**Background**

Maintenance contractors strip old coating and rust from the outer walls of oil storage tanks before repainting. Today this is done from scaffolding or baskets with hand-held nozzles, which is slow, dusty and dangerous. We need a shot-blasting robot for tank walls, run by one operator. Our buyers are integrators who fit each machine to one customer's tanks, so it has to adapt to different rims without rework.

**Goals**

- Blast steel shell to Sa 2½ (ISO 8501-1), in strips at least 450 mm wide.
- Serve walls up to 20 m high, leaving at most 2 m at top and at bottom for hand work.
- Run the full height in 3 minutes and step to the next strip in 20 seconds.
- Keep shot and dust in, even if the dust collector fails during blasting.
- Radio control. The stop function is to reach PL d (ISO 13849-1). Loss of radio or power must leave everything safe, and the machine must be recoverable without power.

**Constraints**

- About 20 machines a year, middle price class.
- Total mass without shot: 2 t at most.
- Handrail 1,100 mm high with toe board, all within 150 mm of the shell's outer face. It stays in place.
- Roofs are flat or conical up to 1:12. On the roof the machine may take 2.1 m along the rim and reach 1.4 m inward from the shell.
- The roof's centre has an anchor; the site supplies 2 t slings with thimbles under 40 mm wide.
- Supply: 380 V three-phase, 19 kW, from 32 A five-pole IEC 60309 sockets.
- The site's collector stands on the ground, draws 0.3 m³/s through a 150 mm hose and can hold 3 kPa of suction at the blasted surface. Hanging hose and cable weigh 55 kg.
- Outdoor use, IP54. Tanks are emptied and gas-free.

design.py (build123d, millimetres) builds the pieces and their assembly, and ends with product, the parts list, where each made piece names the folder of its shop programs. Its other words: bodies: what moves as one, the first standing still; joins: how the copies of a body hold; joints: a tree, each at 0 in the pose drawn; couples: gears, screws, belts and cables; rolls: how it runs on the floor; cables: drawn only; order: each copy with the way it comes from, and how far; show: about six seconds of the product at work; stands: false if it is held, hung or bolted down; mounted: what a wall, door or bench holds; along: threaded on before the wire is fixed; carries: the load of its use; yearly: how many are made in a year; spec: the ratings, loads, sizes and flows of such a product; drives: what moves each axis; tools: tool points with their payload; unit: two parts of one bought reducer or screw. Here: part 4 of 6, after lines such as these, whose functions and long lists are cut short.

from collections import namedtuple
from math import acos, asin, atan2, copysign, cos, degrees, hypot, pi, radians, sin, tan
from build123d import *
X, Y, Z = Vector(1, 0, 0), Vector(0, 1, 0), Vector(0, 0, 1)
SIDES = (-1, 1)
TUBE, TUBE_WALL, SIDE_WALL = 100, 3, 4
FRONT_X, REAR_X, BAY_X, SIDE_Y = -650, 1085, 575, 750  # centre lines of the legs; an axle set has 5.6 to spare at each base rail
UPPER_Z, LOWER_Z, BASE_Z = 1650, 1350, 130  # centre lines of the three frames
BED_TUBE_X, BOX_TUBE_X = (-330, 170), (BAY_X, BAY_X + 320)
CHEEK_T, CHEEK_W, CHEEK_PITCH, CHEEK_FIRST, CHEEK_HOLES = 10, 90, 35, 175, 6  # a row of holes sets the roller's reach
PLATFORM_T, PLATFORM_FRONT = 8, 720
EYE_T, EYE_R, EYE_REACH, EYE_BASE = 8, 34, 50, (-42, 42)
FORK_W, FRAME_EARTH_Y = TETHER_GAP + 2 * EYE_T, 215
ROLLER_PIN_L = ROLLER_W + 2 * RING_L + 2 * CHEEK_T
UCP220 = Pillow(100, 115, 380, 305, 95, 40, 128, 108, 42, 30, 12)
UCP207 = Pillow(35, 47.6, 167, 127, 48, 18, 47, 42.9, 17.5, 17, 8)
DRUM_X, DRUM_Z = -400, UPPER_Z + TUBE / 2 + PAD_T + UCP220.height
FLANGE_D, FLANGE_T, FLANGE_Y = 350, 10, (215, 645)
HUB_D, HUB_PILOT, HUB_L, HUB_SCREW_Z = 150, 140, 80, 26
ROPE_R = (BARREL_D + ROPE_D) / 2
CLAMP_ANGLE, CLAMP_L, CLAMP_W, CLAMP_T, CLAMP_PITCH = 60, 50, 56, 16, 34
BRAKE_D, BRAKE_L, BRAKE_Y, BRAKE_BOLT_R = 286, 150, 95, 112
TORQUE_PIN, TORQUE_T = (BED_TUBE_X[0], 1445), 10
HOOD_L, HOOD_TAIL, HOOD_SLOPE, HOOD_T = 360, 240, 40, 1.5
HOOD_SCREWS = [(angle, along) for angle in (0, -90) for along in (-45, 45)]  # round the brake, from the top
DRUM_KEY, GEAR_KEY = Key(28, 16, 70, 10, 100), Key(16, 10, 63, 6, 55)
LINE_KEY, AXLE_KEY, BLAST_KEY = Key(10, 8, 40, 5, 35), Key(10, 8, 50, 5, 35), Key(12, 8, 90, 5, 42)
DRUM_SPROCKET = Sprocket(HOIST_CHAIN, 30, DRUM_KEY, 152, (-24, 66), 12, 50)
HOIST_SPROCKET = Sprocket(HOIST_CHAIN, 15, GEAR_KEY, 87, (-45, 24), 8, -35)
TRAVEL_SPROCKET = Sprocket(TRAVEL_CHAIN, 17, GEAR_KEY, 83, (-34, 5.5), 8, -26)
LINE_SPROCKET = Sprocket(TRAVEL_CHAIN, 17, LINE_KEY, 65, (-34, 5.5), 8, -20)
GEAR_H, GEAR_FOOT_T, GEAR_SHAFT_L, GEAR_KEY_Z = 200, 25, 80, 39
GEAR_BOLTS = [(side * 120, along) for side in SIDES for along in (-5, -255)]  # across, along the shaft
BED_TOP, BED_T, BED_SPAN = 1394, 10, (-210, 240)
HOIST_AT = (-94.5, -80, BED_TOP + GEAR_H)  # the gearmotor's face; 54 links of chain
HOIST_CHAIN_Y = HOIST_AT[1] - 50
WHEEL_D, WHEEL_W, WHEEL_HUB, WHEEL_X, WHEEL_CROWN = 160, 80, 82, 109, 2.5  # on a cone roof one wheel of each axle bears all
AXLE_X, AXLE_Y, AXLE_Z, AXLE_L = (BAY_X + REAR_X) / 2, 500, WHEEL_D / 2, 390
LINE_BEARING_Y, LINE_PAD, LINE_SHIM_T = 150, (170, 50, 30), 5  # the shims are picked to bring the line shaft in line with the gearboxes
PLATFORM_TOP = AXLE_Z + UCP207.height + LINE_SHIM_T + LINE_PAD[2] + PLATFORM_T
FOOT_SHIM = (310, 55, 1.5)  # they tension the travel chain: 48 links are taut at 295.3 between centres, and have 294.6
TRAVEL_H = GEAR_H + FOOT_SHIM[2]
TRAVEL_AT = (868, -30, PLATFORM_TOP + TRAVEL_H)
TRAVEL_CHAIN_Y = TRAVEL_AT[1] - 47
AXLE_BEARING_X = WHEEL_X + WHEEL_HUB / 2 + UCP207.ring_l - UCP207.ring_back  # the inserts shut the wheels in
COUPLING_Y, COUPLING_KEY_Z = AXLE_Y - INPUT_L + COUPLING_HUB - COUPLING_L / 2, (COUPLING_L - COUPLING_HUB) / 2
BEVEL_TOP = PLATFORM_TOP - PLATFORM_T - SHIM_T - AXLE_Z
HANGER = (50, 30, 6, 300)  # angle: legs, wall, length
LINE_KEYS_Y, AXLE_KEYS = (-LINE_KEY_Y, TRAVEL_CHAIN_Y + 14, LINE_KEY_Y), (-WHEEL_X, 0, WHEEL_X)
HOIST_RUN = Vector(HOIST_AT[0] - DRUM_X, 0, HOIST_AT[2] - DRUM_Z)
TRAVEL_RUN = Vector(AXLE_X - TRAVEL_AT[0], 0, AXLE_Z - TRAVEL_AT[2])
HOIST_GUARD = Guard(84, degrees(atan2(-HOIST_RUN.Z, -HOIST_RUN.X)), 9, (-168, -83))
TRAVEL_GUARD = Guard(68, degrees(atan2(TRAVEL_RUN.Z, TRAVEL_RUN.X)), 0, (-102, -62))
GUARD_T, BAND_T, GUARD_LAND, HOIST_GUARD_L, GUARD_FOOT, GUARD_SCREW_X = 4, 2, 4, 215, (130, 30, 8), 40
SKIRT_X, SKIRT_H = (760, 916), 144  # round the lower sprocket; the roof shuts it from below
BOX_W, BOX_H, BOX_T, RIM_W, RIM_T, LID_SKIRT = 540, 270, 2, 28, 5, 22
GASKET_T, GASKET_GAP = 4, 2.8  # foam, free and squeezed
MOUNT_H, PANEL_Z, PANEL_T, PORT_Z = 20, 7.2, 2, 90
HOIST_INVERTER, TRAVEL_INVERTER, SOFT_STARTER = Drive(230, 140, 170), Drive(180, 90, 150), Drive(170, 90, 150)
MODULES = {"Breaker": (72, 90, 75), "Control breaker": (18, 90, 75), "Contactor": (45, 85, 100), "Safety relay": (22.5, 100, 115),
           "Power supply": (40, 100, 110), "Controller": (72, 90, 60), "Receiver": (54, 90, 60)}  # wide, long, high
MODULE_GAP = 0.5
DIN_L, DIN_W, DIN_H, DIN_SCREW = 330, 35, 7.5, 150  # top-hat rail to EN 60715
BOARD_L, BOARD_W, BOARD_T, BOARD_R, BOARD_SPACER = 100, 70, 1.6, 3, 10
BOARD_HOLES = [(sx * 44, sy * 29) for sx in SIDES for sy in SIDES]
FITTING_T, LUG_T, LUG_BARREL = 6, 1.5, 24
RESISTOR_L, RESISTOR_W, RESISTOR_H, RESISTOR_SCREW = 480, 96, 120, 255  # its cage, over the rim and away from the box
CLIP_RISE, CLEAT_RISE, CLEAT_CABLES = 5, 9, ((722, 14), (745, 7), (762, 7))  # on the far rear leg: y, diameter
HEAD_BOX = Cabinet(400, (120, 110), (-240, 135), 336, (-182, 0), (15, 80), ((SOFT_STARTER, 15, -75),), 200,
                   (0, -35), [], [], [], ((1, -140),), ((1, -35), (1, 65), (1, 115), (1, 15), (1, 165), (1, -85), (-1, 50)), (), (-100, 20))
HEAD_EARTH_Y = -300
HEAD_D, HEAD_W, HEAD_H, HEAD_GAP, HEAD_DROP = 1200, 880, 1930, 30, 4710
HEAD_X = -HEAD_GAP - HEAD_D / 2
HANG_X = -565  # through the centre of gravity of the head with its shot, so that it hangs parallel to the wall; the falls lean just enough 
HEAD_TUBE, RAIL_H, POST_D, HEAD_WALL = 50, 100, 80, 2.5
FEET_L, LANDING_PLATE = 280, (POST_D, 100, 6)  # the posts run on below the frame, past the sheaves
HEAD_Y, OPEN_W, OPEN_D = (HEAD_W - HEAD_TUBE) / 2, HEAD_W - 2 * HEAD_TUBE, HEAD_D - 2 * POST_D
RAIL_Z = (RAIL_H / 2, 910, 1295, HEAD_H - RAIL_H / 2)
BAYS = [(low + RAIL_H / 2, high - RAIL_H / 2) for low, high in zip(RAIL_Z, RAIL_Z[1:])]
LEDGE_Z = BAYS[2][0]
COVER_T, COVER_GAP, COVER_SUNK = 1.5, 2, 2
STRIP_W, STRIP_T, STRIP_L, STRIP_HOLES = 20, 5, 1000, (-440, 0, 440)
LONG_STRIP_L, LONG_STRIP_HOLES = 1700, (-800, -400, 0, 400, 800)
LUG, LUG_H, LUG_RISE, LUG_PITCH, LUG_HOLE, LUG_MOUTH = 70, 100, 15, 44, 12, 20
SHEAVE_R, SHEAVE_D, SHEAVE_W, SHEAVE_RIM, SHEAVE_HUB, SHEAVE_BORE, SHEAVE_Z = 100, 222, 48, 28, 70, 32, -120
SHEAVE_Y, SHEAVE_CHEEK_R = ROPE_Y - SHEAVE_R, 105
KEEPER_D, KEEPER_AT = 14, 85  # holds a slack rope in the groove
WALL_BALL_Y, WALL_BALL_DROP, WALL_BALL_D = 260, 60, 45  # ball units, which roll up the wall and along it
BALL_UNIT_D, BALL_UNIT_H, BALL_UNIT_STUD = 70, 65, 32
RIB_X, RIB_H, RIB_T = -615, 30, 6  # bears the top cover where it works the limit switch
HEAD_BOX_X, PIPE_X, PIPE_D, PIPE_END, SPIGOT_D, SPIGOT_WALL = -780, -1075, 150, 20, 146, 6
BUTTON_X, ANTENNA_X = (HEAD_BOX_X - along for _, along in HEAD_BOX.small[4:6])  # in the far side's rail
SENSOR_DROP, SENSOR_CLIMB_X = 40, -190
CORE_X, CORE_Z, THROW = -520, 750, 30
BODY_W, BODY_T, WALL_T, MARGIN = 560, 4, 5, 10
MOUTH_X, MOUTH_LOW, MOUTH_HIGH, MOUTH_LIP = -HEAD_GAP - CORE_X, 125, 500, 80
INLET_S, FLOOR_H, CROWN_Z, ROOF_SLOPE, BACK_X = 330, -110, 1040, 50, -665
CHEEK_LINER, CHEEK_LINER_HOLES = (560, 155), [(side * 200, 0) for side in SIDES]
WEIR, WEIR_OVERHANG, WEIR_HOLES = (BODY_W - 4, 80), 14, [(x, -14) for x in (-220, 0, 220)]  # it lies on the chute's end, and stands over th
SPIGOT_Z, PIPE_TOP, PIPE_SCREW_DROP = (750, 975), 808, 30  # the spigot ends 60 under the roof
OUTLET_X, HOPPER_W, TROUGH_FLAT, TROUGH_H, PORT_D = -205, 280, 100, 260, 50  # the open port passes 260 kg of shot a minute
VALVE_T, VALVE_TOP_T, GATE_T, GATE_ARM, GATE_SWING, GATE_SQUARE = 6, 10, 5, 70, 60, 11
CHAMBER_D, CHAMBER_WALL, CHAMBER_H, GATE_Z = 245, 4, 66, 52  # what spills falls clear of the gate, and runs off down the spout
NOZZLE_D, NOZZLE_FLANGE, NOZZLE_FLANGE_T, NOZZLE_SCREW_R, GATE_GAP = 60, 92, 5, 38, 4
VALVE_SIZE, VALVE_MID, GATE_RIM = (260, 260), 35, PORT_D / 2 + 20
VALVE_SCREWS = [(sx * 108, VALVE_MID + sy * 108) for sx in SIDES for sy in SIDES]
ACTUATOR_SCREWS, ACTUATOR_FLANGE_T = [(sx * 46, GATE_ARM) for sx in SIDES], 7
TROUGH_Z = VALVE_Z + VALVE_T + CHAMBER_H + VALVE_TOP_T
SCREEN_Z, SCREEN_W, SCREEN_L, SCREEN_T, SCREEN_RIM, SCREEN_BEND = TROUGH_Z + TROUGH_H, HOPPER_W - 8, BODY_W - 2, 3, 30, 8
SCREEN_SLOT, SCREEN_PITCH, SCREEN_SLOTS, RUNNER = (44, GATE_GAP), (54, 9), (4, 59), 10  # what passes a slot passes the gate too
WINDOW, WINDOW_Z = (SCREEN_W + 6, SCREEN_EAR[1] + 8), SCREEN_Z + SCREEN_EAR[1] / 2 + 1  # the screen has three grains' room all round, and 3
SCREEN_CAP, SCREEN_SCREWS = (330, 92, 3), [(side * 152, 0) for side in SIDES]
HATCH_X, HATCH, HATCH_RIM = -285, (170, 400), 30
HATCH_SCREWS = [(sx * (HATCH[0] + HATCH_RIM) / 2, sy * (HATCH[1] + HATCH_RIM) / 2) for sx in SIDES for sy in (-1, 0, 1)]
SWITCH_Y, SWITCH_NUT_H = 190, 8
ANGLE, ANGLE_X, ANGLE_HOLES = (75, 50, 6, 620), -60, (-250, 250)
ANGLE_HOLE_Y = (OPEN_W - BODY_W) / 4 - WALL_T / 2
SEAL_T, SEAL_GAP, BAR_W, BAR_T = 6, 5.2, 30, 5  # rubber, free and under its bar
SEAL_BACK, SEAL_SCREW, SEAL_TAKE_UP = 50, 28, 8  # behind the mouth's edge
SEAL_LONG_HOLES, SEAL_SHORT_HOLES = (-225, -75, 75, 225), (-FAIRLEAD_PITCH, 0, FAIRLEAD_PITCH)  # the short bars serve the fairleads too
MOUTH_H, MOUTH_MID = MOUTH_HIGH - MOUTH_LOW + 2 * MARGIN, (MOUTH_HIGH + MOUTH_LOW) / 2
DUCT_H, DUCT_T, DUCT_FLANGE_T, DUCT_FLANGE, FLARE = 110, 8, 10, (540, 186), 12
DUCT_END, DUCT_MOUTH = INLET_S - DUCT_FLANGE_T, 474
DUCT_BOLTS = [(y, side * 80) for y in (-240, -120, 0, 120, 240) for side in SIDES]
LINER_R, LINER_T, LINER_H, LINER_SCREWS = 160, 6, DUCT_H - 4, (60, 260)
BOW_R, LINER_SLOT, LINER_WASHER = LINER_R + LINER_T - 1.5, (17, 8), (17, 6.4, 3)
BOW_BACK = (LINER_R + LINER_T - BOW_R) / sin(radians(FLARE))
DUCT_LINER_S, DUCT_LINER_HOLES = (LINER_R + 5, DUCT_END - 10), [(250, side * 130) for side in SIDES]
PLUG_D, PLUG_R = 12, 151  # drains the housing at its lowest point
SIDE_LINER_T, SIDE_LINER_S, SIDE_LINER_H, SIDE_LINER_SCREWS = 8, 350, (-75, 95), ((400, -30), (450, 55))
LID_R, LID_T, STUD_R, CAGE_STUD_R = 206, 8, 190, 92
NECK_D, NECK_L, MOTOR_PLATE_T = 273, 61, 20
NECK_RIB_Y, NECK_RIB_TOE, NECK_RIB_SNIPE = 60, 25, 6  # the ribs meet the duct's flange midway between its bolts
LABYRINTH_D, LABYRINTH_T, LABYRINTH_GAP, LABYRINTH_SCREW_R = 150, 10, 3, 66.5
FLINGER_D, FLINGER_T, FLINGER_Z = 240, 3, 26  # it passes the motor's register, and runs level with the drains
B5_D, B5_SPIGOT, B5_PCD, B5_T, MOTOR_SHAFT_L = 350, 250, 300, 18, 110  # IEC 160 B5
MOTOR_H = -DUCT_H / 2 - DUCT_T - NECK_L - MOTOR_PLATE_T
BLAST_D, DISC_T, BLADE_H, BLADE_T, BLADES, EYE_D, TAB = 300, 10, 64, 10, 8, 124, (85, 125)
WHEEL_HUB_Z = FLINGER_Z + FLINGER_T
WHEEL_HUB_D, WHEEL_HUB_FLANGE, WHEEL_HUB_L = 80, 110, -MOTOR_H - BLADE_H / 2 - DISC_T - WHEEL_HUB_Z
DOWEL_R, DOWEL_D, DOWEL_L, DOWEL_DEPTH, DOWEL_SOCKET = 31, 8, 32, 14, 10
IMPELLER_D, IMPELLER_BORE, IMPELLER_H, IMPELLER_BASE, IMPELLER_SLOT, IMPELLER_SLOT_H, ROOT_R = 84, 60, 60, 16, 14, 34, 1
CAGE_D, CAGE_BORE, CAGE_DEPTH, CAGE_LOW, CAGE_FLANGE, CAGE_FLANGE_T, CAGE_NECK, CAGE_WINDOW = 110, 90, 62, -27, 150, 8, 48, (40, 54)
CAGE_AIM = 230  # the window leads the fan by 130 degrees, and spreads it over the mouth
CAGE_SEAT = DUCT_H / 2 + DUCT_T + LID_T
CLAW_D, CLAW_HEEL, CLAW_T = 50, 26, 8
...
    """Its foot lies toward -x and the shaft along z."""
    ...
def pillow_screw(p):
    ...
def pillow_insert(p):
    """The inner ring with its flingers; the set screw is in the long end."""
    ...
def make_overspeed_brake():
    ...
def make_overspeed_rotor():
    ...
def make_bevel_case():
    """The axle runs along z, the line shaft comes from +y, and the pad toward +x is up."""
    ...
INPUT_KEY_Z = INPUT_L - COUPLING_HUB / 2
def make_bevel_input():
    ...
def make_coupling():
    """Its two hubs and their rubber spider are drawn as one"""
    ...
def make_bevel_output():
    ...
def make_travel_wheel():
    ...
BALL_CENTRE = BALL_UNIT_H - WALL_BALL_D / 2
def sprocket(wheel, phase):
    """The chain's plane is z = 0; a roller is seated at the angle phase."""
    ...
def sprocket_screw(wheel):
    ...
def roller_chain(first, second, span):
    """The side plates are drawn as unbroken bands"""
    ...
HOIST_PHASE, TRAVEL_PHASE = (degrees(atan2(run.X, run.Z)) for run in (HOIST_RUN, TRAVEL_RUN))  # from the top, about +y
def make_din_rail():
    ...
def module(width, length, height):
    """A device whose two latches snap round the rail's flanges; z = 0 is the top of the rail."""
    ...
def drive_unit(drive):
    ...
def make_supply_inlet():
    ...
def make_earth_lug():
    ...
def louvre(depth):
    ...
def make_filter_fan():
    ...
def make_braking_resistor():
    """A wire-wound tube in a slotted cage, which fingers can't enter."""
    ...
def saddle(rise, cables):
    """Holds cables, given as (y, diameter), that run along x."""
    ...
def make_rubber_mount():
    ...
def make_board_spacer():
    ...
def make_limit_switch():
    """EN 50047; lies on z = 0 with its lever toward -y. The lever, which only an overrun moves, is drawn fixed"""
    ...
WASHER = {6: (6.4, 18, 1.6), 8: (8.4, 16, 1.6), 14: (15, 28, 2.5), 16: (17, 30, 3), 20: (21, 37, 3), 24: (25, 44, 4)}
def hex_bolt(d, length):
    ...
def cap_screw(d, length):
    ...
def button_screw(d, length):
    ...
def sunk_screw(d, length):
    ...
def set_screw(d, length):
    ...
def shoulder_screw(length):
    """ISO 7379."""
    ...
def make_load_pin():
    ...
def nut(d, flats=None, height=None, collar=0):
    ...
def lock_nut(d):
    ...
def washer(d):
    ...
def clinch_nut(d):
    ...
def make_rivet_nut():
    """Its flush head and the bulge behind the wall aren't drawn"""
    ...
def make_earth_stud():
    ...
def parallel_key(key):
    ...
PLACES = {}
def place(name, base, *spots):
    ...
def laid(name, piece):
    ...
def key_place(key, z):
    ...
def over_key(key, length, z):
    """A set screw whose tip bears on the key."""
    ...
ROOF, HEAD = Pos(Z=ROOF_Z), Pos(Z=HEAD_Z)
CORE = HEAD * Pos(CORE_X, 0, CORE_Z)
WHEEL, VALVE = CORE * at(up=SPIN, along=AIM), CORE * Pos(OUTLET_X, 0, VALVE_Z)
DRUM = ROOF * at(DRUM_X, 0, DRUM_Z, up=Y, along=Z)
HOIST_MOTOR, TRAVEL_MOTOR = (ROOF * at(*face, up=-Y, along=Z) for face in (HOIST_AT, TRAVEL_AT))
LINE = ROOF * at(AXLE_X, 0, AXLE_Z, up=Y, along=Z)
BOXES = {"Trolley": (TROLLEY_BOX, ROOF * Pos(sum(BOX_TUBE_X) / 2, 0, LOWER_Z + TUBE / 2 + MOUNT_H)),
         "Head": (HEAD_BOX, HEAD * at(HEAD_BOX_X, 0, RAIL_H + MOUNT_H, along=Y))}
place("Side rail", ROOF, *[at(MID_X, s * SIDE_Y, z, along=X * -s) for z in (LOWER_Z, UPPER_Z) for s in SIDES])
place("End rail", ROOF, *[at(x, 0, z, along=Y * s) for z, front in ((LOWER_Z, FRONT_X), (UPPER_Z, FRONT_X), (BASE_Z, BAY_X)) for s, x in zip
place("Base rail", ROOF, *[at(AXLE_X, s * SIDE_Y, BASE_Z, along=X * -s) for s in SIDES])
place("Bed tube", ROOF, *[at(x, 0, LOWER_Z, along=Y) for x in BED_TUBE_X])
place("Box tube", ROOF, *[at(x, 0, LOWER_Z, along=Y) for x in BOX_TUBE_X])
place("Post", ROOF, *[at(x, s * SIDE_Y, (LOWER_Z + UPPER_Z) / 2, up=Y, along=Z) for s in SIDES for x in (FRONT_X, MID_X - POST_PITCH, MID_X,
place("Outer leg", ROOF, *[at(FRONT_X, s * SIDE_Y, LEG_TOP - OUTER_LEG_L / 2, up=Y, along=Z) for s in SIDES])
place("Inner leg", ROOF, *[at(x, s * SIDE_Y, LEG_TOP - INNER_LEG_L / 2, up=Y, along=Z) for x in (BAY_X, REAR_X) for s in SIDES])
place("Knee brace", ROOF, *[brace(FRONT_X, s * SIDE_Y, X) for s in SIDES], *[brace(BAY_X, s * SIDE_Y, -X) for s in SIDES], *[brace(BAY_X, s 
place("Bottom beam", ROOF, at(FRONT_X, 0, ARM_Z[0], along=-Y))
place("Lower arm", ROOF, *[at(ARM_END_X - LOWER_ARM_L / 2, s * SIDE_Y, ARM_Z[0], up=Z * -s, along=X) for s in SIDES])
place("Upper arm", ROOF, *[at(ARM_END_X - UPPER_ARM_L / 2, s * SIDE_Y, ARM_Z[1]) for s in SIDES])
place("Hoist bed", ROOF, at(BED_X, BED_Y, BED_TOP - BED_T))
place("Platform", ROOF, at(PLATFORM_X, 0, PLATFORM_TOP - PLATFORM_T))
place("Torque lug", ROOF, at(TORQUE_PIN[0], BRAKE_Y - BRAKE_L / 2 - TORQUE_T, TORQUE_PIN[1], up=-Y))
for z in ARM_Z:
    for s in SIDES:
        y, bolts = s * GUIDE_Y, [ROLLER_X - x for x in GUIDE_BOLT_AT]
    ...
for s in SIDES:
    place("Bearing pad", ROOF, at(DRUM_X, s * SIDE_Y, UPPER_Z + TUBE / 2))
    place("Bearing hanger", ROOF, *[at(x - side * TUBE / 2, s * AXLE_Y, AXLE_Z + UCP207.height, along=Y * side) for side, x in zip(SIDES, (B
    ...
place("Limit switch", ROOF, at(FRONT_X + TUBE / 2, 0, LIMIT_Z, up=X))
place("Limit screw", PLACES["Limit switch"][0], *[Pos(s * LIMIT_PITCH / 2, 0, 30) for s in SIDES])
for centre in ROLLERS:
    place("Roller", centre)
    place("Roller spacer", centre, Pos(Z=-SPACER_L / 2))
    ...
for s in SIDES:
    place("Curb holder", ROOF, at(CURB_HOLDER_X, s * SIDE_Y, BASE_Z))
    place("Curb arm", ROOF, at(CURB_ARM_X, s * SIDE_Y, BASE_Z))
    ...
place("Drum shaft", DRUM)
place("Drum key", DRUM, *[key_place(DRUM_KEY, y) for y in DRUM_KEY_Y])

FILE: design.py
for s in SIDES:
    inner, outer = (s * y for y in FLANGE_Y)
    place("Inner flange", DRUM, Pos(Z=inner))
    place("Outer flange", DRUM, Pos(Z=outer))
    place("Drum hub", DRUM, at(z=inner, up=Z * -s), at(z=outer, up=Z * s))
    place("Drum barrel", DRUM, at(z=inner + s * FLANGE_T / 2, up=Z * s))
    place("Rope coil", DRUM, at(z=inner + s * FLANGE_T / 2, up=Z * s))
    place("Rope clamp", DRUM, Rot(Z=CLAMP_ANGLE) * at(ROPE_R, 0, inner - s * FLANGE_T / 2, up=Z * -s))
    place("Clamp screw", PLACES["Rope clamp"][-1], *[Pos(side * CLAMP_PITCH / 2, 0, CLAMP_T) for side in SIDES])
    block = DRUM * at(z=s * SIDE_Y, up=Z * s)
    place("Pillow block", block)
    place("Pillow insert", block)
    place("Insert screw", block, pillow_screw(UCP220) * Pos(Z=2))
    place("Pillow washer", block, *[at(UCP220.foot - UCP220.height, side * UCP220.holes / 2, up=X) for side in SIDES])
for spot in PLACES["Pillow washer"]:
    place("Pillow bolt", spot, Pos(Z=WASHER[24][2]))
for hub in PLACES["Drum hub"]:
    place("Hub screw", hub, over_key(DRUM_KEY, 20, HUB_SCREW_Z))
place("Drum sprocket", DRUM, Pos(Z=HOIST_CHAIN_Y))
place("Hub screw", PLACES["Drum sprocket"][0], sprocket_screw(DRUM_SPROCKET))
place("Overspeed brake", DRUM, Pos(Z=BRAKE_Y))
place("Overspeed rotor", DRUM, Pos(Z=BRAKE_Y))
place("Torque arm", DRUM, Pos(Z=BRAKE_Y - BRAKE_L / 2 - TORQUE_T))
place("Brake bolt", PLACES["Torque arm"][0], *[at(x, y, up=-Z) for x, y in BRAKE_BOLTS])
place("Torque bolt", PLACES["Torque arm"][0], at(*TORQUE_REACH, -8, up=-Z))
place("Torque nut", PLACES["Torque arm"][0], at(*TORQUE_REACH, TORQUE_T))
place("Chain hood", ROOF, Pos(DRUM_X, 0, DRUM_Z))
place("Hood screw", PLACES["Chain hood"][0], *[hood_screw(*spot, BRAKE_D / 2 + HOOD_T) for spot in HOOD_SCREWS])
place("Hoist chain", ROOF, at(DRUM_X, HOIST_CHAIN_Y, DRUM_Z, up=Y, along=HOIST_RUN))

for name, motor, wheel, plane, base_t in (("Hoist", HOIST_MOTOR, HOIST_SPROCKET, HOIST_AT[1] - HOIST_CHAIN_Y, BED_T),
                                          ("Travel", TRAVEL_MOTOR, TRAVEL_SPROCKET, TRAVEL_AT[1] - TRAVEL_CHAIN_Y, PLATFORM_T + FOOT_SHIM[2])):
    place(f"{name} gearmotor", motor)
    place(f"{name} gearmotor shaft", motor)
    place("Gearmotor key", motor, key_place(GEAR_KEY, GEAR_KEY_Z))
    place(f"{name} sprocket", motor, Pos(Z=plane))
    place("Sprocket screw", motor, over_key(GEAR_KEY, 10, plane + wheel.screw_z))
    place("Foot bolt", motor, *[at(GEAR_FOOT_T - GEAR_H, y, z, up=X) for y, z in GEAR_BOLTS])
    place("Foot washer", motor, *[at(-GEAR_H - base_t, y, z, up=-X) for y, z in GEAR_BOLTS])
    place("Foot nut", motor, *[at(-GEAR_H - base_t - WASHER[16][2], y, z, up=-X) for y, z in GEAR_BOLTS])
place("Foot shim", TRAVEL_MOTOR, *[at(-TRAVEL_H, across, FOOT_MID, up=X, along=Z) for across, _ in GEAR_BOLTS[::2]])
for name, (x, _, z), guard, foot in (("Hoist", HOIST_AT, HOIST_GUARD, (*HOIST_FOOT, BED_TOP)), ("Travel", TRAVEL_AT, TRAVEL_GUARD, (*TRAVEL_FOOT, PLATFORM_TOP))):
    place(f"{name} guard", ROOF, at(x, guard.span[0], z, up=-Y))
    place(f"{name} band", ROOF, at(x, sum(guard.span) / 2, z))
    place("Guard foot", ROOF, at(*foot))
    place("Guard screw", PLACES["Guard foot"][-1], *[Pos(s * GUARD_SCREW_X, 0, GUARD_FOOT[2]) for s in SIDES])
place("Guard back", ROOF, at(TRAVEL_AT[0], TRAVEL_GUARD.span[1] + GUARD_T, TRAVEL_AT[2], up=-Y))
place("Skirt front", ROOF, at(AXLE_X, TRAVEL_GUARD.span[0], AXLE_Z, up=-Y))
place("Skirt back", ROOF, at(AXLE_X, TRAVEL_GUARD.span[1] + GUARD_T, AXLE_Z, up=-Y))
place("Skirt end", ROOF, *[at(x, sum(TRAVEL_GUARD.span) / 2, AXLE_Z + SKIRT_TOP - SKIRT_H / 2, up=X * s) for s, x in zip(SIDES, SKIRT_X)])

# ---- travel drive
place("Line shaft", LINE)
place("Line key", LINE, *[key_place(LINE_KEY, y) for y in LINE_KEYS_Y])
place("Line sprocket", LINE, at(z=TRAVEL_CHAIN_Y, up=-Z))
place("Sprocket screw", PLACES["Line sprocket"][0], over_key(LINE_KEY, 10, LINE_SPROCKET.screw_z))
place("Travel chain", ROOF, at(TRAVEL_AT[0], TRAVEL_CHAIN_Y, TRAVEL_AT[2], up=Y, along=TRAVEL_RUN))
place("Bevel screw", ROOF, *[at(x, y, PLATFORM_TOP) for x, y in BEVEL_SCREWS])
for s in SIDES:
    block = LINE * at(z=s * LINE_BEARING_Y, up=Z * s, along=-X)
    place("Line bearing", block)
    place("Line insert", block)
    place("Line insert screw", block, pillow_screw(UCP207) * Pos(Z=2))
    place("Line washer", block, *[at(UCP207.foot - UCP207.height, y, up=X) for y, _ in LINE_BOLTS])
    place("Bearing shim", ROOF, at(AXLE_X, s * LINE_BEARING_Y, AXLE_Z + UCP207.height))
    place("Line pad", PLACES["Bearing shim"][-1], Pos(Z=LINE_SHIM_T))
    place("Coupling", LINE, Pos(Z=s * COUPLING_Y))
    place("Coupling screw", PLACES["Coupling"][-1], *[over_key(LINE_KEY, 10, side * COUPLING_KEY_Z) for side in SIDES])
    axle = ROOF * at(AXLE_X, s * AXLE_Y, AXLE_Z, up=X * s, along=Z)
    for name in ("Axle", "Bevel gearbox", "Bevel output"):
        place(name, axle)
    place("Gearbox shim", axle, at(BEVEL_TOP, up=X))
    place("Bevel input", axle, at(up=Y))
    place("Input key", PLACES["Bevel input"][-1], key_place(LINE_KEY, INPUT_KEY_Z))
    place("Axle key", axle, *[key_place(AXLE_KEY, z) for z in AXLE_KEYS])
    place("Travel wheel", axle, *[Pos(Z=side * WHEEL_X) for side in SIDES])
    for side in SIDES:
        block = axle * at(z=side * AXLE_BEARING_X, up=Z * -side, along=-X)
        place("Axle bearing", block)
        place("Axle insert", block)
        place("Axle screw", block, pillow_screw(UCP207) * Pos(Z=2))
        place("Hanger washer", block, *[at(UCP207.foot - UCP207.height, y * UCP207.holes / 2, up=X) for y in SIDES])
        place("Hanger nut", block, *[at(-UCP207.height - HANGER[2], y * UCP207.holes / 2, up=-X) for y in SIDES])
for name in ("Line", "Hanger"):  # the washers bridge the slots in the bearings' feet
    for spot in PLACES[f"{name} washer"]:
        place(f"{name} bolt", spot, Pos(Z=WASHER[14][2]))

# ---- control boxes
PANEL_TOP, LID_Z = PANEL_Z + PANEL_T, BOX_H + RIM_T + GASKET_GAP
DRIVE_NAMES = {"Trolley": ("Hoist inverter", "Travel inverter"), "Head": ("Soft starter",)}
MODULES_L = sum(size[0] + MODULE_GAP for size in MODULES.values()) - MODULE_GAP
MODULE_Y = {name: sum(size[0] + MODULE_GAP for size in list(MODULES.values())[:i]) + (MODULES[name][0] - MODULES_L) / 2 for i, name in enumerate(MODULES)}
for side, (box, floor) in BOXES.items():
    place(f"{side} box", floor)
    place("Box end", floor, *[at(0, s * (box.length / 2 - BOX_T), BOX_T, up=Y * s, along=X * -s) for s in SIDES])
    place(f"{side} rim", floor, Pos(Z=BOX_H))
    place(f"{side} gasket", floor, Pos(Z=BOX_H + RIM_T))
    place(f"{side} lid", floor, Pos(Z=LID_Z))
    place(f"{side} lid screw", floor, *[Pos(x, y, LID_Z + BOX_T) for x, y in lid_spots(box)])
    place(f"{side} panel", floor, Pos(Z=PANEL_Z))
    place("Rubber mount", floor, *[Pos(x, y, -MOUNT_H) for x, y in mount_spots(box)])
    place("Floor nut", floor, *[Pos(x, y, BOX_T) for x, y in mount_spots(box)])
    place("Panel nut", floor, *[Pos(x, y, PANEL_TOP) for x, y in mount_spots(box)])
    place("DIN rail", floor, Pos(*box.rail, PANEL_TOP))
    place("Rail screw", floor, *[Pos(*spot, PANEL_TOP + 1) for spot in rail_spots(box)])
    place("Rail nut", floor, *[at(*spot, PANEL_Z, up=-Z) for spot in rail_spots(box)])
    for name, y in MODULE_Y.items():
        place(f"{side} breaker" if name == "Breaker" else name, floor, Pos(box.rail[0], box.rail[1] + y, PANEL_TOP + DIN_H))
    for name, (drive, x, y) in zip(DRIVE_NAMES[side], box.drives):
        place(name, floor, Pos(x, y, PANEL_TOP))
        place("Drive screw", floor, *[Pos(*spot, PANEL_TOP + 4) for spot in drive_spots(drive, x, y)])
        place("Drive nut", floor, *[at(*spot, PANEL_Z, up=-Z) for spot in drive_spots(drive, x, y)])
    for face in (*[floor * Pos(*spot, PANEL_TOP) for spot in earth_spots(box)], floor * at(*earth_spots(box)[0], LID_Z, up=-Z),
                 floor * at(*body_earth_spot(box), BOX_T, along=Y)):
        place("Earth stud", face, Pos(Z=-PANEL_T))
        place("Earth lug", face)
        place("Earth nut", face, Pos(Z=LUG_T))
    place("Rivet nut", floor, *[Pos(x, y, -MOUNT_H) for x, y in mount_spots(box)])
    board = floor * Pos(*box.board, PANEL_TOP + BOARD_SPACER)
    place("Interface board", board)
    place("Board spacer", board, *[Pos(x, y, -BOARD_SPACER - PANEL_T) for x, y in BOARD_HOLES])
    place("Board screw", board, *[Pos(x, y, BOARD_T) for x, y in BOARD_HOLES])
    place("Supply inlet", floor, port(box, *box.inlet))
    place("Fitting screw", floor, *[spot * Pos(Z=FITTING_T) for spot in fitting_spots(box)])
    place("Fitting nut", floor, *[spot * at(z=-BOX_T, up=-Z) for spot in fitting_spots(box)])
    for name, along in zip(("Filter fan", "Exit filter"), box.vents):
        place(name, floor, vent(along))
    for outside, inside, ports in (("Stop button", "Button nut", box.stop), ("Recovery switch", "Recovery nut", box.key), ("Antenna", "Antenna nut", box.antenna),
                                   ("Large gland", "Large gland nut", box.big), ("Small gland", "Small gland nut", box.small)):
        for spot in ports:
            place(outside, floor, port(box, *spot))
            place(inside, floor, port(box, *spot) * at(z=-BOX_T, up=-Z))
for outside, inside, x in (("Stop button", "Button nut", BUTTON_X), ("Antenna", "Antenna nut", ANTENNA_X)):
    place(outside, HEAD, at(x, HEAD_W / 2, RAIL_Z[1], up=Y))
    place(inside, HEAD, at(x, HEAD_W / 2 - HEAD_WALL, RAIL_Z[1], up=-Y))

place("Braking resistor", ROOF, at(BED_TUBE_X[1] + TUBE / 2, 0, LOWER_Z, up=X))
place("Resistor screw", PLACES["Braking resistor"][0], *[Pos(s * RESISTOR_SCREW, 0, 3) for s in SIDES])
place("Rivet nut", PLACES["Braking resistor"][0], *[Pos(s * RESISTOR_SCREW) for s in SIDES])
for face in (ROOF * at(BOX_TUBE_X[1] + TUBE / 2, FRAME_EARTH_Y, LOWER_Z, up=X, along=-Y), HEAD * at(HEAD_BOX_X - HEAD_BOX.mounts[1], HEAD_EARTH_Y, RAIL_H, along=-Y)):
    place("Rivet nut", face)
    place("Frame lug", face)
    place("Frame lug screw", face, Pos(Z=LUG_T))

# ---- clips for the limit switch's cable and the travel motor's, and for the four that climb the head's far side
FAR_Y, LIMIT_CABLE_Z = SIDE_Y + TUBE / 2, -320
HEAD_CLIMB_X = [HEAD_BOX_X - along for _, along in HEAD_BOX.small[:4]]
place("Cable clip", ROOF, *[at(x, FAR_Y, LOWER_Z, up=Y) for x in (300, -100, -500)], *[at(FRONT_X, FAR_Y, z, up=Y, along=Z) for z in (1100, 700, 300, -100)],
      *[at(FRONT_X + TUBE / 2, y, LIMIT_CABLE_Z, up=X) for y in (500, 150)])
place("Cable clip", HEAD, *[at(x, OPEN_W / 2, RAIL_Z[1], up=-Y, along=Z) for x in HEAD_CLIMB_X], at(SENSOR_CLIMB_X, OPEN_W / 2, RAIL_Z[2], up=-Y, along=Z))
place("Cable clip", HEAD, *[at(PIPE_X, OPEN_W / 2, z, up=-Y, along=Z) for z in (RAIL_Z[2], HEAD_H - RAIL_H + 22)])
place("Cable cleat", ROOF, *[at(REAR_X - TUBE / 2, SIDE_Y, z, up=-X, along=Z) for z in (980, 760)])

# ---- head frame and covers
HEAD_ENDS = [HEAD_X + s * (HEAD_D - HEAD_TUBE) / 2 for s in SIDES]
SKIN = COVER_SUNK + COVER_T  # from the frame's outside to the strips
place("Cross rail", HEAD, *[at(x, 0, z, along=Y) for z in (RAIL_Z[0], RAIL_Z[3]) for x in HEAD_ENDS], at(HANG_X, 0, RAIL_Z[0], along=Y))
place("Box rail", HEAD, *[at(HEAD_BOX_X + s * HEAD_BOX.mounts[1], 0, RAIL_Z[0], along=Y) for s in SIDES])
place("Hose eye", HEAD, at(HANG_X + HEAD_TUBE / 2 + EYE_REACH, -EYE_T / 2, RAIL_Z[0], up=Y, along=Z))  # hose and supply lead hang here, so that their weight doesn't tilt the head
place("Pipe stay", HEAD, at(sum(STAY_SPAN) / 2, 0, RAIL_H - 12))
for s in SIDES:
    for x in (HEAD_X + side * (HEAD_D - POST_D) / 2 for side in SIDES):
        place("Head post", HEAD, at(x, s * HEAD_Y, HEAD_POST_TOP - HEAD_POST_L / 2, up=Y, along=Z))
        place("Post cap", HEAD, at(x, s * HEAD_Y, HEAD_POST_TOP))
        place("Landing plate", HEAD, at(x, s * HEAD_Y, -FEET_L))
    for z in RAIL_Z[:3]:
        place("Button rail" if (s, z) == (1, RAIL_Z[1]) else "Head rail", HEAD, at(HEAD_X, s * HEAD_Y, z))
    place("Lug rail", HEAD, at(HEAD_X, s * HEAD_Y, RAIL_Z[3], up=Z * -s))
    for name, (low, high) in zip(("Lower cover", "Middle cover", "Upper cover"), BAYS):
        place(name, HEAD, at(HEAD_X, s * (HEAD_W / 2 - COVER_SUNK - COVER_T / 2) + COVER_T / 2, (low + high) / 2, up=-Y))
        place("Cover strip", HEAD, *[at(HEAD_X, s * (HEAD_W / 2 - SKIN - STRIP_T), z, up=Y * s) for z in (low + STRIP_W / 2, high - STRIP_W / 2)])
    place("Cover strip", HEAD, at(HEAD_X, s * (OPEN_W - STRIP_W) / 2, HEAD_H - SKIN - STRIP_T))
    place("Front strip", HEAD, at(HEAD_X - HEAD_D / 2 + SKIN + STRIP_T, s * (OPEN_W - STRIP_W) / 2, HEAD_H / 2, up=-X, along=Z))
    place("Rope lug", HEAD, at(HANG_X, s * (HEAD_W + LUG) / 2, RAIL_Z[3] + LUG_RISE, along=X * s))
    place("Lug screw", HEAD, *[at(HANG_X + side * LUG_PITCH / 2, s * OPEN_W / 2, RAIL_Z[3], up=Y * -s) for side in SIDES])
    place("Lug sleeve", HEAD, *[at(HANG_X + side * LUG_PITCH / 2, s * (HEAD_W / 2 - HEAD_WALL), RAIL_Z[3], up=Y * -s) for side in SIDES])
    place("Sheave cheek", HEAD, *[at(HANG_X + s * x, s * SHEAVE_Y, SHEAVE_Z, up=X * s, along=Y * s) for x in (HEAD_TUBE / 2, -HEAD_TUBE / 2 - CHEEK_T)])
    sheave = HEAD * at(HANG_X, s * SHEAVE_Y, SHEAVE_Z, up=-X)
    place("Sheave", sheave)
    place("Sheave bush", sheave)
    place("Sheave pin", sheave, Pos(Z=HEAD_TUBE / 2 + CHEEK_T))
    place("Pin washer", sheave, at(z=-HEAD_TUBE / 2 - CHEEK_T, up=-Z))
    place("Pin nut", sheave, at(z=-HEAD_TUBE / 2 - CHEEK_T - WASHER[20][2], up=-Z))
    keeper = HEAD * at(HANG_X, s * (SHEAVE_Y + KEEPER_AT), SHEAVE_Z - KEEPER_AT, up=-X)
    place("Rope keeper", keeper, Pos(Z=-HEAD_TUBE / 2))
    place("Keeper bolt", keeper, Pos(Z=HEAD_TUBE / 2 + CHEEK_T))
    place("Keeper nut", keeper, at(z=-HEAD_TUBE / 2 - CHEEK_T, up=-Z))
    place("Core ledge", HEAD, at(CORE_X + ANGLE_X, s * OPEN_W / 2, LEDGE_Z, up=-Z, along=X * s))
    place("Core foot", HEAD, at(CORE_X + ANGLE_X, s * (BODY_W / 2 + WALL_T), LEDGE_Z, along=X * s))
    place("Core bolt", PLACES["Core foot"][-1], *[Pos(x, ANGLE_HOLE_Y, ANGLE[2]) for x in ANGLE_HOLES])
    place("Core nut", PLACES["Core foot"][-1], *[at(x, ANGLE_HOLE_Y, -ANGLE[2], up=-Z) for x in ANGLE_HOLES])
for way, z in ((1, RAIL_H + WALL_BALL_DROP), (-1, HEAD_H - RAIL_H - WALL_BALL_DROP)):
    for s in SIDES:
        unit = HEAD * at(-BALL_UNIT_H, s * WALL_BALL_Y, z, up=X, along=Y * way)
        place("Wall lug", unit, Pos(Z=-CHEEK_T))
        place("Ball unit", unit)
        place("Wall ball", unit, Pos(Z=BALL_CENTRE))
        place("Ball unit nut", unit, at(z=-CHEEK_T, up=-Z))
place("Top rib", HEAD, at(RIB_X - RIB_T / 2, 0, HEAD_H - SKIN - RIB_H / 2, up=X))
place("Front cover", HEAD, at(HEAD_X - HEAD_D / 2 + SKIN, 0, HEAD_H / 2, up=-X, along=Z))
place("Top cover", HEAD, at(HEAD_X, 0, HEAD_H - SKIN))
for name, holes in (("Cover strip", STRIP_HOLES), ("Front strip", LONG_STRIP_HOLES)):
    for strip in PLACES[name]:
        place("Cover screw", strip, *[Pos(x, 0, STRIP_T + COVER_T) for x in holes])
SENSOR = HEAD * at(HEAD_ENDS[1], 0, HEAD_H - RAIL_H - SENSOR_DROP, up=X, along=-Y)
place("Sensor tab", SENSOR, Pos(Z=-2))
place("Wall sensor", SENSOR)
place("Sensor nut", SENSOR, at(z=2), at(z=-2, up=-Z))
place("Dust pipe", HEAD, at(PIPE_X, 0, PIPE_END))
place("Pipe screw", HEAD, *[at(PIPE_X, s * PIPE_D / 2, PIPE_END + PIPE_SCREW_Z, up=Y * s) for s in SIDES])

# ---- chamber, corridor, separator, hopper, mouth and valve
for name in ("Inner wall", "Corridor roof", "Back wall", "Baffle", "Scroll liner"):
    place(name, CORE)
place("Weir", CORE, WEIR_SEAT * Pos(Z=-BODY_T - LINER_T))
place("Weir bolt", CORE, *[WEIR_SEAT * Pos(*hole) for hole in WEIR_HOLES])
place("Side plate", CORE, at(y=-BODY_W / 2, up=-Y), at(y=BODY_W / 2 + WALL_T, up=-Y))
place("Side liner", CORE, at(y=SIDE_LINER_T - BODY_W / 2, up=-Y), at(y=BODY_W / 2, up=-Y))
place("Side liner bolt", CORE, *[at(x, s * (BODY_W / 2 + WALL_T), z, up=Y * s) for s in SIDES for x, z in (slant(*spot) for spot in SIDE_LINER_SCREWS)])
place("Corridor liner", CORE, *[seat * Pos(Z=-WALL_T - LINER_T) for seat in ROOF_SEATS + WALL_SEATS])
place("Corridor bolt", CORE, *scroll_bolts(CROWN_R), *liner_bolts(ROOF_SEATS + WALL_SEATS))
for s in SIDES:
    place("Cheek liner", CORE, at(CHEEK_MID.X, s * (BODY_W / 2 - LINER_T), CHEEK_MID.Y, up=Y * s, along=Vector(UP_ROOF.X, 0, UP_ROOF.Y)))
    place("Cheek bolt", PLACES["Cheek liner"][-1], *[Pos(*hole, LINER_T + WALL_T) for hole in CHEEK_LINER_HOLES])
    place("Screen runner", CORE, at(OUTLET_X + s * SCREEN_PITCH[0], 0, SCREEN_Z - RUNNER, along=Y))
    place("Screen end", CORE, at(OUTLET_X, s * SCREEN_L / 2, SCREEN_Z, up=Y * s, along=X * -s))
    place("Screen cap", CORE, at(OUTLET_X, s * MOUTH_W / 2, WINDOW_Z, up=Y * s, along=X * -s))
    place("Screen screw", PLACES["Screen cap"][-1], *[Pos(*hole, SCREEN_CAP[2]) for hole in SCREEN_SCREWS])
place("Nut frame", CORE, on_inlet(s=INLET_S + WALL_T + DUCT_FLANGE_T))
place("Hopper wall", CORE, at(HOPPER_FRONT - BODY_T, 0, TROUGH_Z, up=X))
place("Hopper back", CORE, at(HOPPER_BACK, 0, TROUGH_Z, up=X))
place("Hopper trough", CORE, at(OUTLET_X, 0, TROUGH_Z, along=Y))
place("Hopper screen", CORE, at(OUTLET_X, 0, SCREEN_Z))
place("Hatch gasket", CORE, at(HATCH_X, 0, CROWN_Z))
place("Hatch lid", CORE, at(HATCH_X, 0, CROWN_Z + GASKET_GAP))
place("Hatch screw", PLACES["Hatch lid"][0], *[Pos(x, y, BODY_T) for x, y in HATCH_SCREWS])
place("Dust spigot", CORE, at(PIPE_X - CORE_X, 0, SPIGOT_Z[0]))
place("Switch nut", CORE, at(PIPE_X - CORE_X, SWITCH_Y, CROWN_Z))
place("Suction switch", PLACES["Switch nut"][0], Pos(Z=SWITCH_NUT_H))
for name, bar, holes, spot in (("Bottom seal", "Long bar", SEAL_LONG_HOLES, at(MOUTH_X, 0, MOUTH_LOW, up=-Z)), ("Top brush", "Long bar", SEAL_LONG_HOLES, at(MOUTH_X, 0, MOUTH_HIGH)),
                               *[("Side seal", "Short bar", SEAL_SHORT_HOLES, at(MOUTH_X, s * MOUTH_W / 2, MOUTH_MID, up=Y * s)) for s in SIDES]):
    place(name, CORE, spot)
    place(bar, CORE, spot * at(-SEAL_SCREW, 0, SEAL_GAP, along=Y))
    place("Seal screw", PLACES[bar][-1], *[Pos(x, 0, BAR_T) for x in holes])
place("Valve bottom", VALVE)
place("Valve spacer", VALVE, Pos(0, VALVE_MID, VALVE_T))
place("Spindle sleeve", VALVE, Pos(0, GATE_ARM, VALVE_T))
place("Valve top", VALVE, Pos(Z=VALVE_T + CHAMBER_H))
place("Valve nozzle", PLACES["Valve top"][0])
place("Nozzle screw", PLACES["Valve top"][0], *[at(x, y, -NOZZLE_FLANGE_T, up=-Z) for x, y in NOZZLE_SCREWS])
place("Valve gate", VALVE, Pos(0, GATE_ARM, GATE_Z))
place("Gate washer", PLACES["Valve gate"][0], Pos(Z=GATE_T))
place("Gate screw", PLACES["Gate washer"][0], Pos(Z=WASHER[6][2]))
place("Valve actuator", VALVE, Pos(0, GATE_ARM))
place("Valve spindle", VALVE, Pos(0, GATE_ARM))
place("Valve screw", VALVE, *[at(x, y, up=-Z) for x, y in VALVE_SCREWS])
place("Actuator screw", VALVE, *[at(x, y, -ACTUATOR_FLANGE_T, up=-Z) for x, y in ACTUATOR_SCREWS])
place("Feed spout", WHEEL, at(z=SPOUT_LOW, up=Y, along=Z))

# ---- wheel housing and blast wheel
MOTOR = WHEEL * Pos(Z=MOTOR_H)
place("Housing floor", WHEEL, Pos(Z=-DUCT_H / 2 - DUCT_T))
place("Housing wall", WHEEL, at(-BOW_BACK, up=Y))
place("Housing top", WHEEL, Pos(Z=DUCT_H / 2))
place("Duct flange", CORE, on_inlet())
place("Duct bolt", CORE, *[on_inlet(y, h, DUCT_END) for y, h in DUCT_BOLTS])
place("Wear liner", WHEEL, at(up=Y))
place("Liner washer", PLACES["Housing wall"][0], *liner_screws(HOUSING_WALL, BOW_BACK))
for spot in PLACES["Liner washer"]:
    place("Liner bolt", spot, Pos(Z=LINER_WASHER[2]))
for s in SIDES:
    place("Duct liner", WHEEL, at(z=s * (DUCT_H / 2 - LINER_T), up=Z * s))
    place("Duct liner bolt", PLACES["Duct liner"][-1], *[Pos(*hole, LINER_T + DUCT_T) for hole in DUCT_LINER_HOLES])
place("Drain plug", WHEEL, at(-PLUG_R, 0, -DUCT_H / 2 - DUCT_T, up=-Z))
place("Motor neck", MOTOR, Pos(Z=MOTOR_PLATE_T))
place("Neck rib", PLACES["Housing floor"][0], *[at(y=s * NECK_RIB_Y, up=-Y) for s in SIDES])
place("Labyrinth ring", WHEEL, Pos(Z=-DUCT_H / 2))
place("Labyrinth screw", PLACES["Labyrinth ring"][0], *[Pos(x, y, LABYRINTH_T) for x, y in LABYRINTH_SCREWS])
for name in ("Motor plate", "Blast motor", "Blast rotor", "Flinger ring"):
    place(name, MOTOR)
place("Flinger", MOTOR, Pos(Z=FLINGER_Z))
place("Wheel hub", MOTOR, Pos(Z=WHEEL_HUB_Z))
place("Motor bolt", MOTOR, *[at(x, y, -B5_T, up=-Z) for x, y in MOTOR_BOLTS])
place("Blast key", MOTOR, key_place(BLAST_KEY, MOTOR_SHAFT_L / 2 - 4))

place("Dowel", PLACES["Wheel hub"][0], *[Pos(x, y, WHEEL_HUB_L - DOWEL_DEPTH) for x, y in DOWELS])
place("Wheel disc", WHEEL, Pos(Z=-BLADE_H / 2 - DISC_T))
place("Wheel ring", WHEEL, Pos(Z=BLADE_H / 2))
place("Blade", WHEEL, *[Rot(Z=i * 360 / BLADES) * at(up=-Y) for i in range(BLADES)])
place("Wheel stay", WHEEL, *[Pos(x, y) for x, y in STAYS])
place("Stay screw", WHEEL, *[at(x, y, s * (BLADE_H / 2 + DISC_T), up=Z * s) for s in SIDES for x, y in STAYS])
place("Impeller", WHEEL, Pos(Z=-BLADE_H / 2))
place("Wheel screw", WHEEL, Pos(Z=IMPELLER_BASE - BLADE_H / 2))
place("Wheel cover", WHEEL, Pos(Z=DUCT_H / 2 + DUCT_T))
place("Cover stud", WHEEL, *[Pos(x, y, DUCT_H / 2 + 26) for x, y in LID_STUDS])
place("Cover washer", WHEEL, *[Pos(x, y, CAGE_SEAT) for x, y in LID_STUDS])
place("Cap nut", WHEEL, *[Pos(x, y, CAGE_SEAT + WASHER[8][2]) for x, y in LID_STUDS], *[Pos(x, y, CAGE_SEAT + CAGE_FLANGE_T + CLAW_T) for x, y in CAGE_STUDS])
place("Control cage", WHEEL, Pos(Z=CAGE_LOW) * Rot(Z=CAGE_AIM))
place("Cage stud", WHEEL, *[Pos(x, y, CAGE_SEAT - LID_T + 32) for x, y in CAGE_STUDS])
place("Cage claw", WHEEL, *[Pos(x, y, CAGE_SEAT + CAGE_FLANGE_T) for x, y in CAGE_STUDS])
place("Feed sleeve", WHEEL, Pos(Z=SLEEVE_H[0]))
place("Hose clip", WHEEL, Pos(Z=SLEEVE_H[0] + 22), Pos(Z=SLEEVE_H[1] - 20))

if __name__ == "__main__":
    gearmotor_shaft, core_angle, short_bar = make_gearmotor_shaft(), make_core_angle(), make_short_bar()
    earth_lug, breaker = make_earth_lug(), module(*MODULES["Breaker"])
    assembly = Compound(children=[
        *laid("Side rail", make_side_rail()),  # Side rail
        *laid("Base rail", make_base_rail()),  # Base rail
        *laid("End rail", make_end_rail()),  # End rail
        *laid("Bed tube", make_bed_tube()),  # Bed tube
        *laid("Box tube", make_box_tube()),  # Box tube
        *laid("Post", make_post()),  # Post
        *laid("Outer leg", make_outer_leg()),  # Outer leg
        *laid("Inner leg", make_inner_leg()),  # Inner leg
        *laid("Knee brace", make_knee_brace()),  # Knee brace
        *laid("Bottom beam", make_bottom_beam()),  # Bottom beam
        *laid("Lower arm", make_lower_arm()),  # Lower arm
        *laid("Upper arm", make_upper_arm()),  # Upper arm
        *laid("Arm cap", make_arm_cap()),  # Arm cap
        *laid("Roller holder", make_roller_holder()),  # Roller holder
        *laid("Holder sleeve", make_holder_sleeve()),  # Holder sleeve
        *laid("Holder cap", make_holder_cap()),  # Holder cap
        *laid("Guide cheek", make_guide_cheek()),  # Guide cheek
        *laid("Guide bolt", hex_bolt(16, 140)),  # Guide bolt
        *laid("Guide nut", lock_nut(16)),  # Guide nut
        *laid("Curb arm", make_curb_arm()),  # Curb arm
        *laid("Curb holder", make_curb_holder()),  # Curb holder
        *laid("Curb boss", make_curb_boss()),  # Curb boss
        *laid("Curb pin", shoulder_screw(TUBE)),  # Curb pin
        *laid("Curb pin washer", washer(20)),  # Curb pin washer
        *laid("Curb pin nut", lock_nut(20)),  # Curb pin nut
        *laid("Curb spindle", make_curb_spindle()),  # Curb spindle
        *laid("Curb roller", make_curb_roller()),  # Curb roller
        *laid("Curb roller core", make_curb_roller_core()),  # Curb roller core
        *laid("Setting ring", make_setting_ring()),  # Setting ring
        *laid("Spindle cap", make_spindle_cap()),  # Spindle cap
        *laid("Spindle bolt", hex_bolt(16, 35)),  # Spindle bolt
        *laid("Platform", make_platform()),  # Platform
        *laid("Hoist bed", make_hoist_bed()),  # Hoist bed
        *laid("Bearing pad", make_bearing_pad()),  # Bearing pad
        *laid("Bearing hanger", make_bearing_hanger()),  # Bearing hanger
        *laid("Tether eye", make_tether_eye()),  # Tether eye
        *laid("Load pin", make_load_pin()),  # Load pin
        *laid("Load pin washer", washer(20)),  # Load pin washer
        *laid("Load pin nut", lock_nut(20)),  # Load pin nut
        *laid("Pin keeper", make_pin_keeper()),  # Pin keeper
        *laid("Pin keeper screw", cap_screw(6, 12)),  # Pin keeper screw
        *laid("Torque lug", make_torque_lug()),  # Torque lug
        *laid("Fairlead shelf", make_fairlead_shelf()),  # Fairlead shelf
        *laid("Fairlead", make_fairlead()),  # Fairlead
        *laid("Fairlead bar", short_bar),  # Fairlead bar
        *laid("Fairlead screw", cap_screw(5, 25)),  # Fairlead screw
        *laid("Limit switch", make_limit_switch()),  # Limit switch
        *laid("Limit screw", cap_screw(4, 35)),  # Limit screw
        *laid("Roller", make_roller()),  # Roller
        *laid("Roller spacer", make_roller_spacer()),  # Roller spacer
        *laid("Distance ring", make_distance_ring()),  # Distance ring
        *laid("Roller bearing inner", make_roller_bearing_inner()),  # Roller bearing inner
        *laid("Roller bearing outer", make_roller_bearing_outer()),  # Roller bearing outer
        *laid("Roller pin", shoulder_screw(ROLLER_PIN_L)),  # Roller pin
        *laid("Pin washer", washer(20)),  # Pin washer
        *laid("Pin nut", lock_nut(20)),  # Pin nut
        *laid("Drum shaft", make_drum_shaft()),  # Drum shaft
        *laid("Drum key", parallel_key(DRUM_KEY)),  # Drum key
        *laid("Inner flange", make_inner_flange()),  # Inner flange
        *laid("Outer flange", make_outer_flange()),  # Outer flange
        *laid("Drum hub", make_drum_hub()),  # Drum hub
        *laid("Drum barrel", make_drum_barrel()),  # Drum barrel
        *laid("Hub screw", set_screw(12, 20)),  # Hub screw
        *laid("Rope coil", make_rope_coil()),  # Rope coil
        *laid("Rope clamp", make_rope_clamp()),  # Rope clamp
        *laid("Clamp screw", cap_screw(8, 25)),  # Clamp screw
        *laid("Pillow block", pillow_housing(UCP220)),  # Pillow block
        *laid("Pillow insert", pillow_insert(UCP220)),  # Pillow insert
        *laid("Insert screw", set_screw(12, 16)),  # Insert screw
        *laid("Pillow washer", washer(24)),  # Pillow washer
        *laid("Pillow bolt", hex_bolt(24, 70)),  # Pillow bolt
        *laid("Drum sprocket", sprocket(DRUM_SPROCKET, HOIST_PHASE + 180)),  # Drum sprocket
        *laid("Overspeed brake", make_overspeed_brake()),  # Overspeed brake
        *laid("Overspeed rotor", make_overspeed_rotor()),  # Overspeed rotor
        *laid("Torque arm", make_torque_arm()),  # Torque arm
        *laid("Brake bolt", hex_bolt(12, 30)),  # Brake bolt
        *laid("Torque bolt", hex_bolt(20, 45)),  # Torque bolt
        *laid("Torque nut", lock_nut(20)),  # Torque nut
        *laid("Chain hood", make_chain_hood()),  # Chain hood
        *laid("Hood screw", button_screw(6, 12)),  # Hood screw
        *laid("Hoist chain", roller_chain(DRUM_SPROCKET, HOIST_SPROCKET, HOIST_RUN.length)),  # Hoist chain
        *laid("Hoist gearmotor", make_hoist_gearmotor()),  # Hoist gearmotor
        *laid("Hoist gearmotor shaft", gearmotor_shaft),  # Hoist gearmotor shaft
        *laid("Hoist sprocket", sprocket(HOIST_SPROCKET, -HOIST_PHASE)),  # Hoist sprocket
        *laid("Travel gearmotor", make_gearmotor()),  # Travel gearmotor
        *laid("Travel gearmotor shaft", gearmotor_shaft),  # Travel gearmotor shaft
        *laid("Travel sprocket", sprocket(TRAVEL_SPROCKET, 180 - TRAVEL_PHASE)),  # Travel sprocket
        *laid("Gearmotor key", parallel_key(GEAR_KEY)),  # Gearmotor key
        *laid("Sprocket screw", set_screw(8, 10)),  # Sprocket screw
        *laid("Hoist guard", make_hoist_guard()),  # Hoist guard
        *laid("Hoist band", make_hoist_band()),  # Hoist band
        *laid("Travel guard", make_travel_guard()),  # Travel guard
        *laid("Travel band", make_travel_band()),  # Travel band
        *laid("Guard back", make_guard_back()),  # Guard back
        *laid("Guard foot", make_guard_foot()),  # Guard foot
        *laid("Guard screw", cap_screw(6, 16)),  # Guard screw
        *laid("Skirt front", make_skirt_front()),  # Skirt front
        *laid("Skirt back", make_skirt_back()),  # Skirt back
        *laid("Skirt end", make_skirt_end()),  # Skirt end
        *laid("Foot bolt", hex_bolt(16, 60)),  # Foot bolt
        *laid("Foot washer", washer(16)),  # Foot washer
        *laid("Foot nut", lock_nut(16)),  # Foot nut
        *laid("Foot shim", make_foot_shim()),  # Foot shim
        *laid("Travel chain", roller_chain(TRAVEL_SPROCKET, LINE_SPROCKET, TRAVEL_RUN.length)),  # Travel chain
        *laid("Line shaft", make_line_shaft()),  # Line shaft
        *laid("Line key", parallel_key(LINE_KEY)),  # Line key
        *laid("Line sprocket", sprocket(LINE_SPROCKET, -TRAVEL_PHASE)),  # Line sprocket
        *laid("Line pad", make_line_pad()),  # Line pad
        *laid("Bearing shim", make_bearing_shim()),  # Bearing shim
        *laid("Line bearing", pillow_housing(UCP207)),  # Line bearing
        *laid("Line insert", pillow_insert(UCP207)),  # Line insert
        *laid("Line insert screw", set_screw(8, 8)),  # Line insert screw
        *laid("Line washer", washer(14)),  # Line washer
        *laid("Line bolt", hex_bolt(14, 45)),  # Line bolt
        *laid("Coupling", make_coupling()),  # Coupling
        *laid("Coupling screw", set_screw(8, 10)),  # Coupling screw
        *laid("Input key", parallel_key(LINE_KEY)),  # Input key
        *laid("Bevel gearbox", make_bevel_case()),  # Bevel gearbox
        *laid("Bevel input", make_bevel_input()),  # Bevel input
        *laid("Bevel output", make_bevel_output()),  # Bevel output
        *laid("Gearbox shim", make_gearbox_shim()),  # Gearbox shim
        *laid("Bevel screw", sunk_screw(8, 25)),  # Bevel screw
        *laid("Axle", make_axle()),  # Axle
        *laid("Axle key", parallel_key(AXLE_KEY)),  # Axle key
        *laid("Travel wheel", make_travel_wheel()),  # Travel wheel
        *laid("Axle bearing", pillow_housing(UCP207)),  # Axle bearing
        *laid("Axle insert", pillow_insert(UCP207)),  # Axle insert
        *laid("Axle screw", set_screw(8, 8)),  # Axle screw
        *laid("Hanger washer", washer(14)),  # Hanger washer
        *laid("Hanger bolt", hex_bolt(14, 45)),  # Hanger bolt
        *laid("Hanger nut", lock_nut(14)),  # Hanger nut
        *laid("Trolley box", make_trolley_box()),  # Trolley box
        *laid("Trolley rim", make_trolley_rim()),  # Trolley rim
        *laid("Trolley gasket", make_trolley_gasket()),  # Trolley gasket
        *laid("Trolley lid", make_trolley_lid()),  # Trolley lid
        *laid("Trolley lid screw", button_screw(5, 10)),  # Trolley lid screw
        *laid("Trolley panel", make_trolley_panel()),  # Trolley panel
        *laid("Head box", make_head_box()),  # Head box
        *laid("Head rim", make_head_rim()),  # Head rim
        *laid("Head gasket", make_head_gasket()),  # Head gasket
        *laid("Head lid", make_head_lid()),  # Head lid
        *laid("Head lid screw", button_screw(5, 10)),  # Head lid screw
        *laid("Head panel", make_head_panel()),  # Head panel
        *laid("Box end", make_box_end()),  # Box end
        *laid("Rivet nut", make_rivet_nut()),  # Rivet nut
        *laid("Rubber mount", make_rubber_mount()),  # Rubber mount
        *laid("Floor nut", nut(6)),  # Floor nut
        *laid("Panel nut", nut(6)),  # Panel nut
        *laid("DIN rail", make_din_rail()),  # DIN rail
        *laid("Rail screw", button_screw(4, 6)),  # Rail screw
        *laid("Rail nut", clinch_nut(4)),  # Rail nut
        *laid("Trolley breaker", breaker),  # Trolley breaker
        *laid("Head breaker", breaker),  # Head breaker
        *laid("Control breaker", module(*MODULES["Control breaker"])),  # Control breaker
        *laid("Contactor", module(*MODULES["Contactor"])),  # Contactor
        *laid("Safety relay", module(*MODULES["Safety relay"])),  # Safety relay
        *laid("Power supply", module(*MODULES["Power supply"])),  # Power supply
        *laid("Controller", module(*MODULES["Controller"])),  # Controller
        *laid("Receiver", module(*MODULES["Receiver"])),  # Receiver
        *laid("Hoist inverter", drive_unit(HOIST_INVERTER)),  # Hoist inverter
        *laid("Travel inverter", drive_unit(TRAVEL_INVERTER)),  # Travel inverter
        *laid("Soft starter", drive_unit(SOFT_STARTER)),  # Soft starter
        *laid("Drive screw", cap_screw(5, 10)),  # Drive screw
        *laid("Interface board", make_interface_board()),  # Interface board
        *laid("Board spacer", make_board_spacer()),  # Board spacer
        *laid("Board screw", cap_screw(3, 6)),  # Board screw
        *laid("Supply inlet", make_supply_inlet()),  # Supply inlet
        *laid("Filter fan", make_filter_fan()),  # Filter fan
        *laid("Exit filter", louvre(18)),  # Exit filter
        *laid("Fitting screw", cap_screw(5, 10)),  # Fitting screw
        *laid("Fitting nut", clinch_nut(5)),  # Fitting nut
        *laid("Drive nut", clinch_nut(5)),  # Drive nut
        *laid("Earth stud", make_earth_stud()),  # Earth stud
        *laid("Earth lug", earth_lug),  # Earth lug
        *laid("Earth nut", nut(6)),  # Earth nut
        *laid("Frame lug", earth_lug),  # Frame lug
        *laid("Frame lug screw", cap_screw(6, 12)),  # Frame lug screw
        *laid("Braking resistor", make_braking_resistor()),  # Braking resistor
        *laid("Resistor screw", cap_screw(6, 12)),  # Resistor screw
        *laid("Cable clip", saddle(CLIP_RISE, [(0, 7)])),  # Cable clip
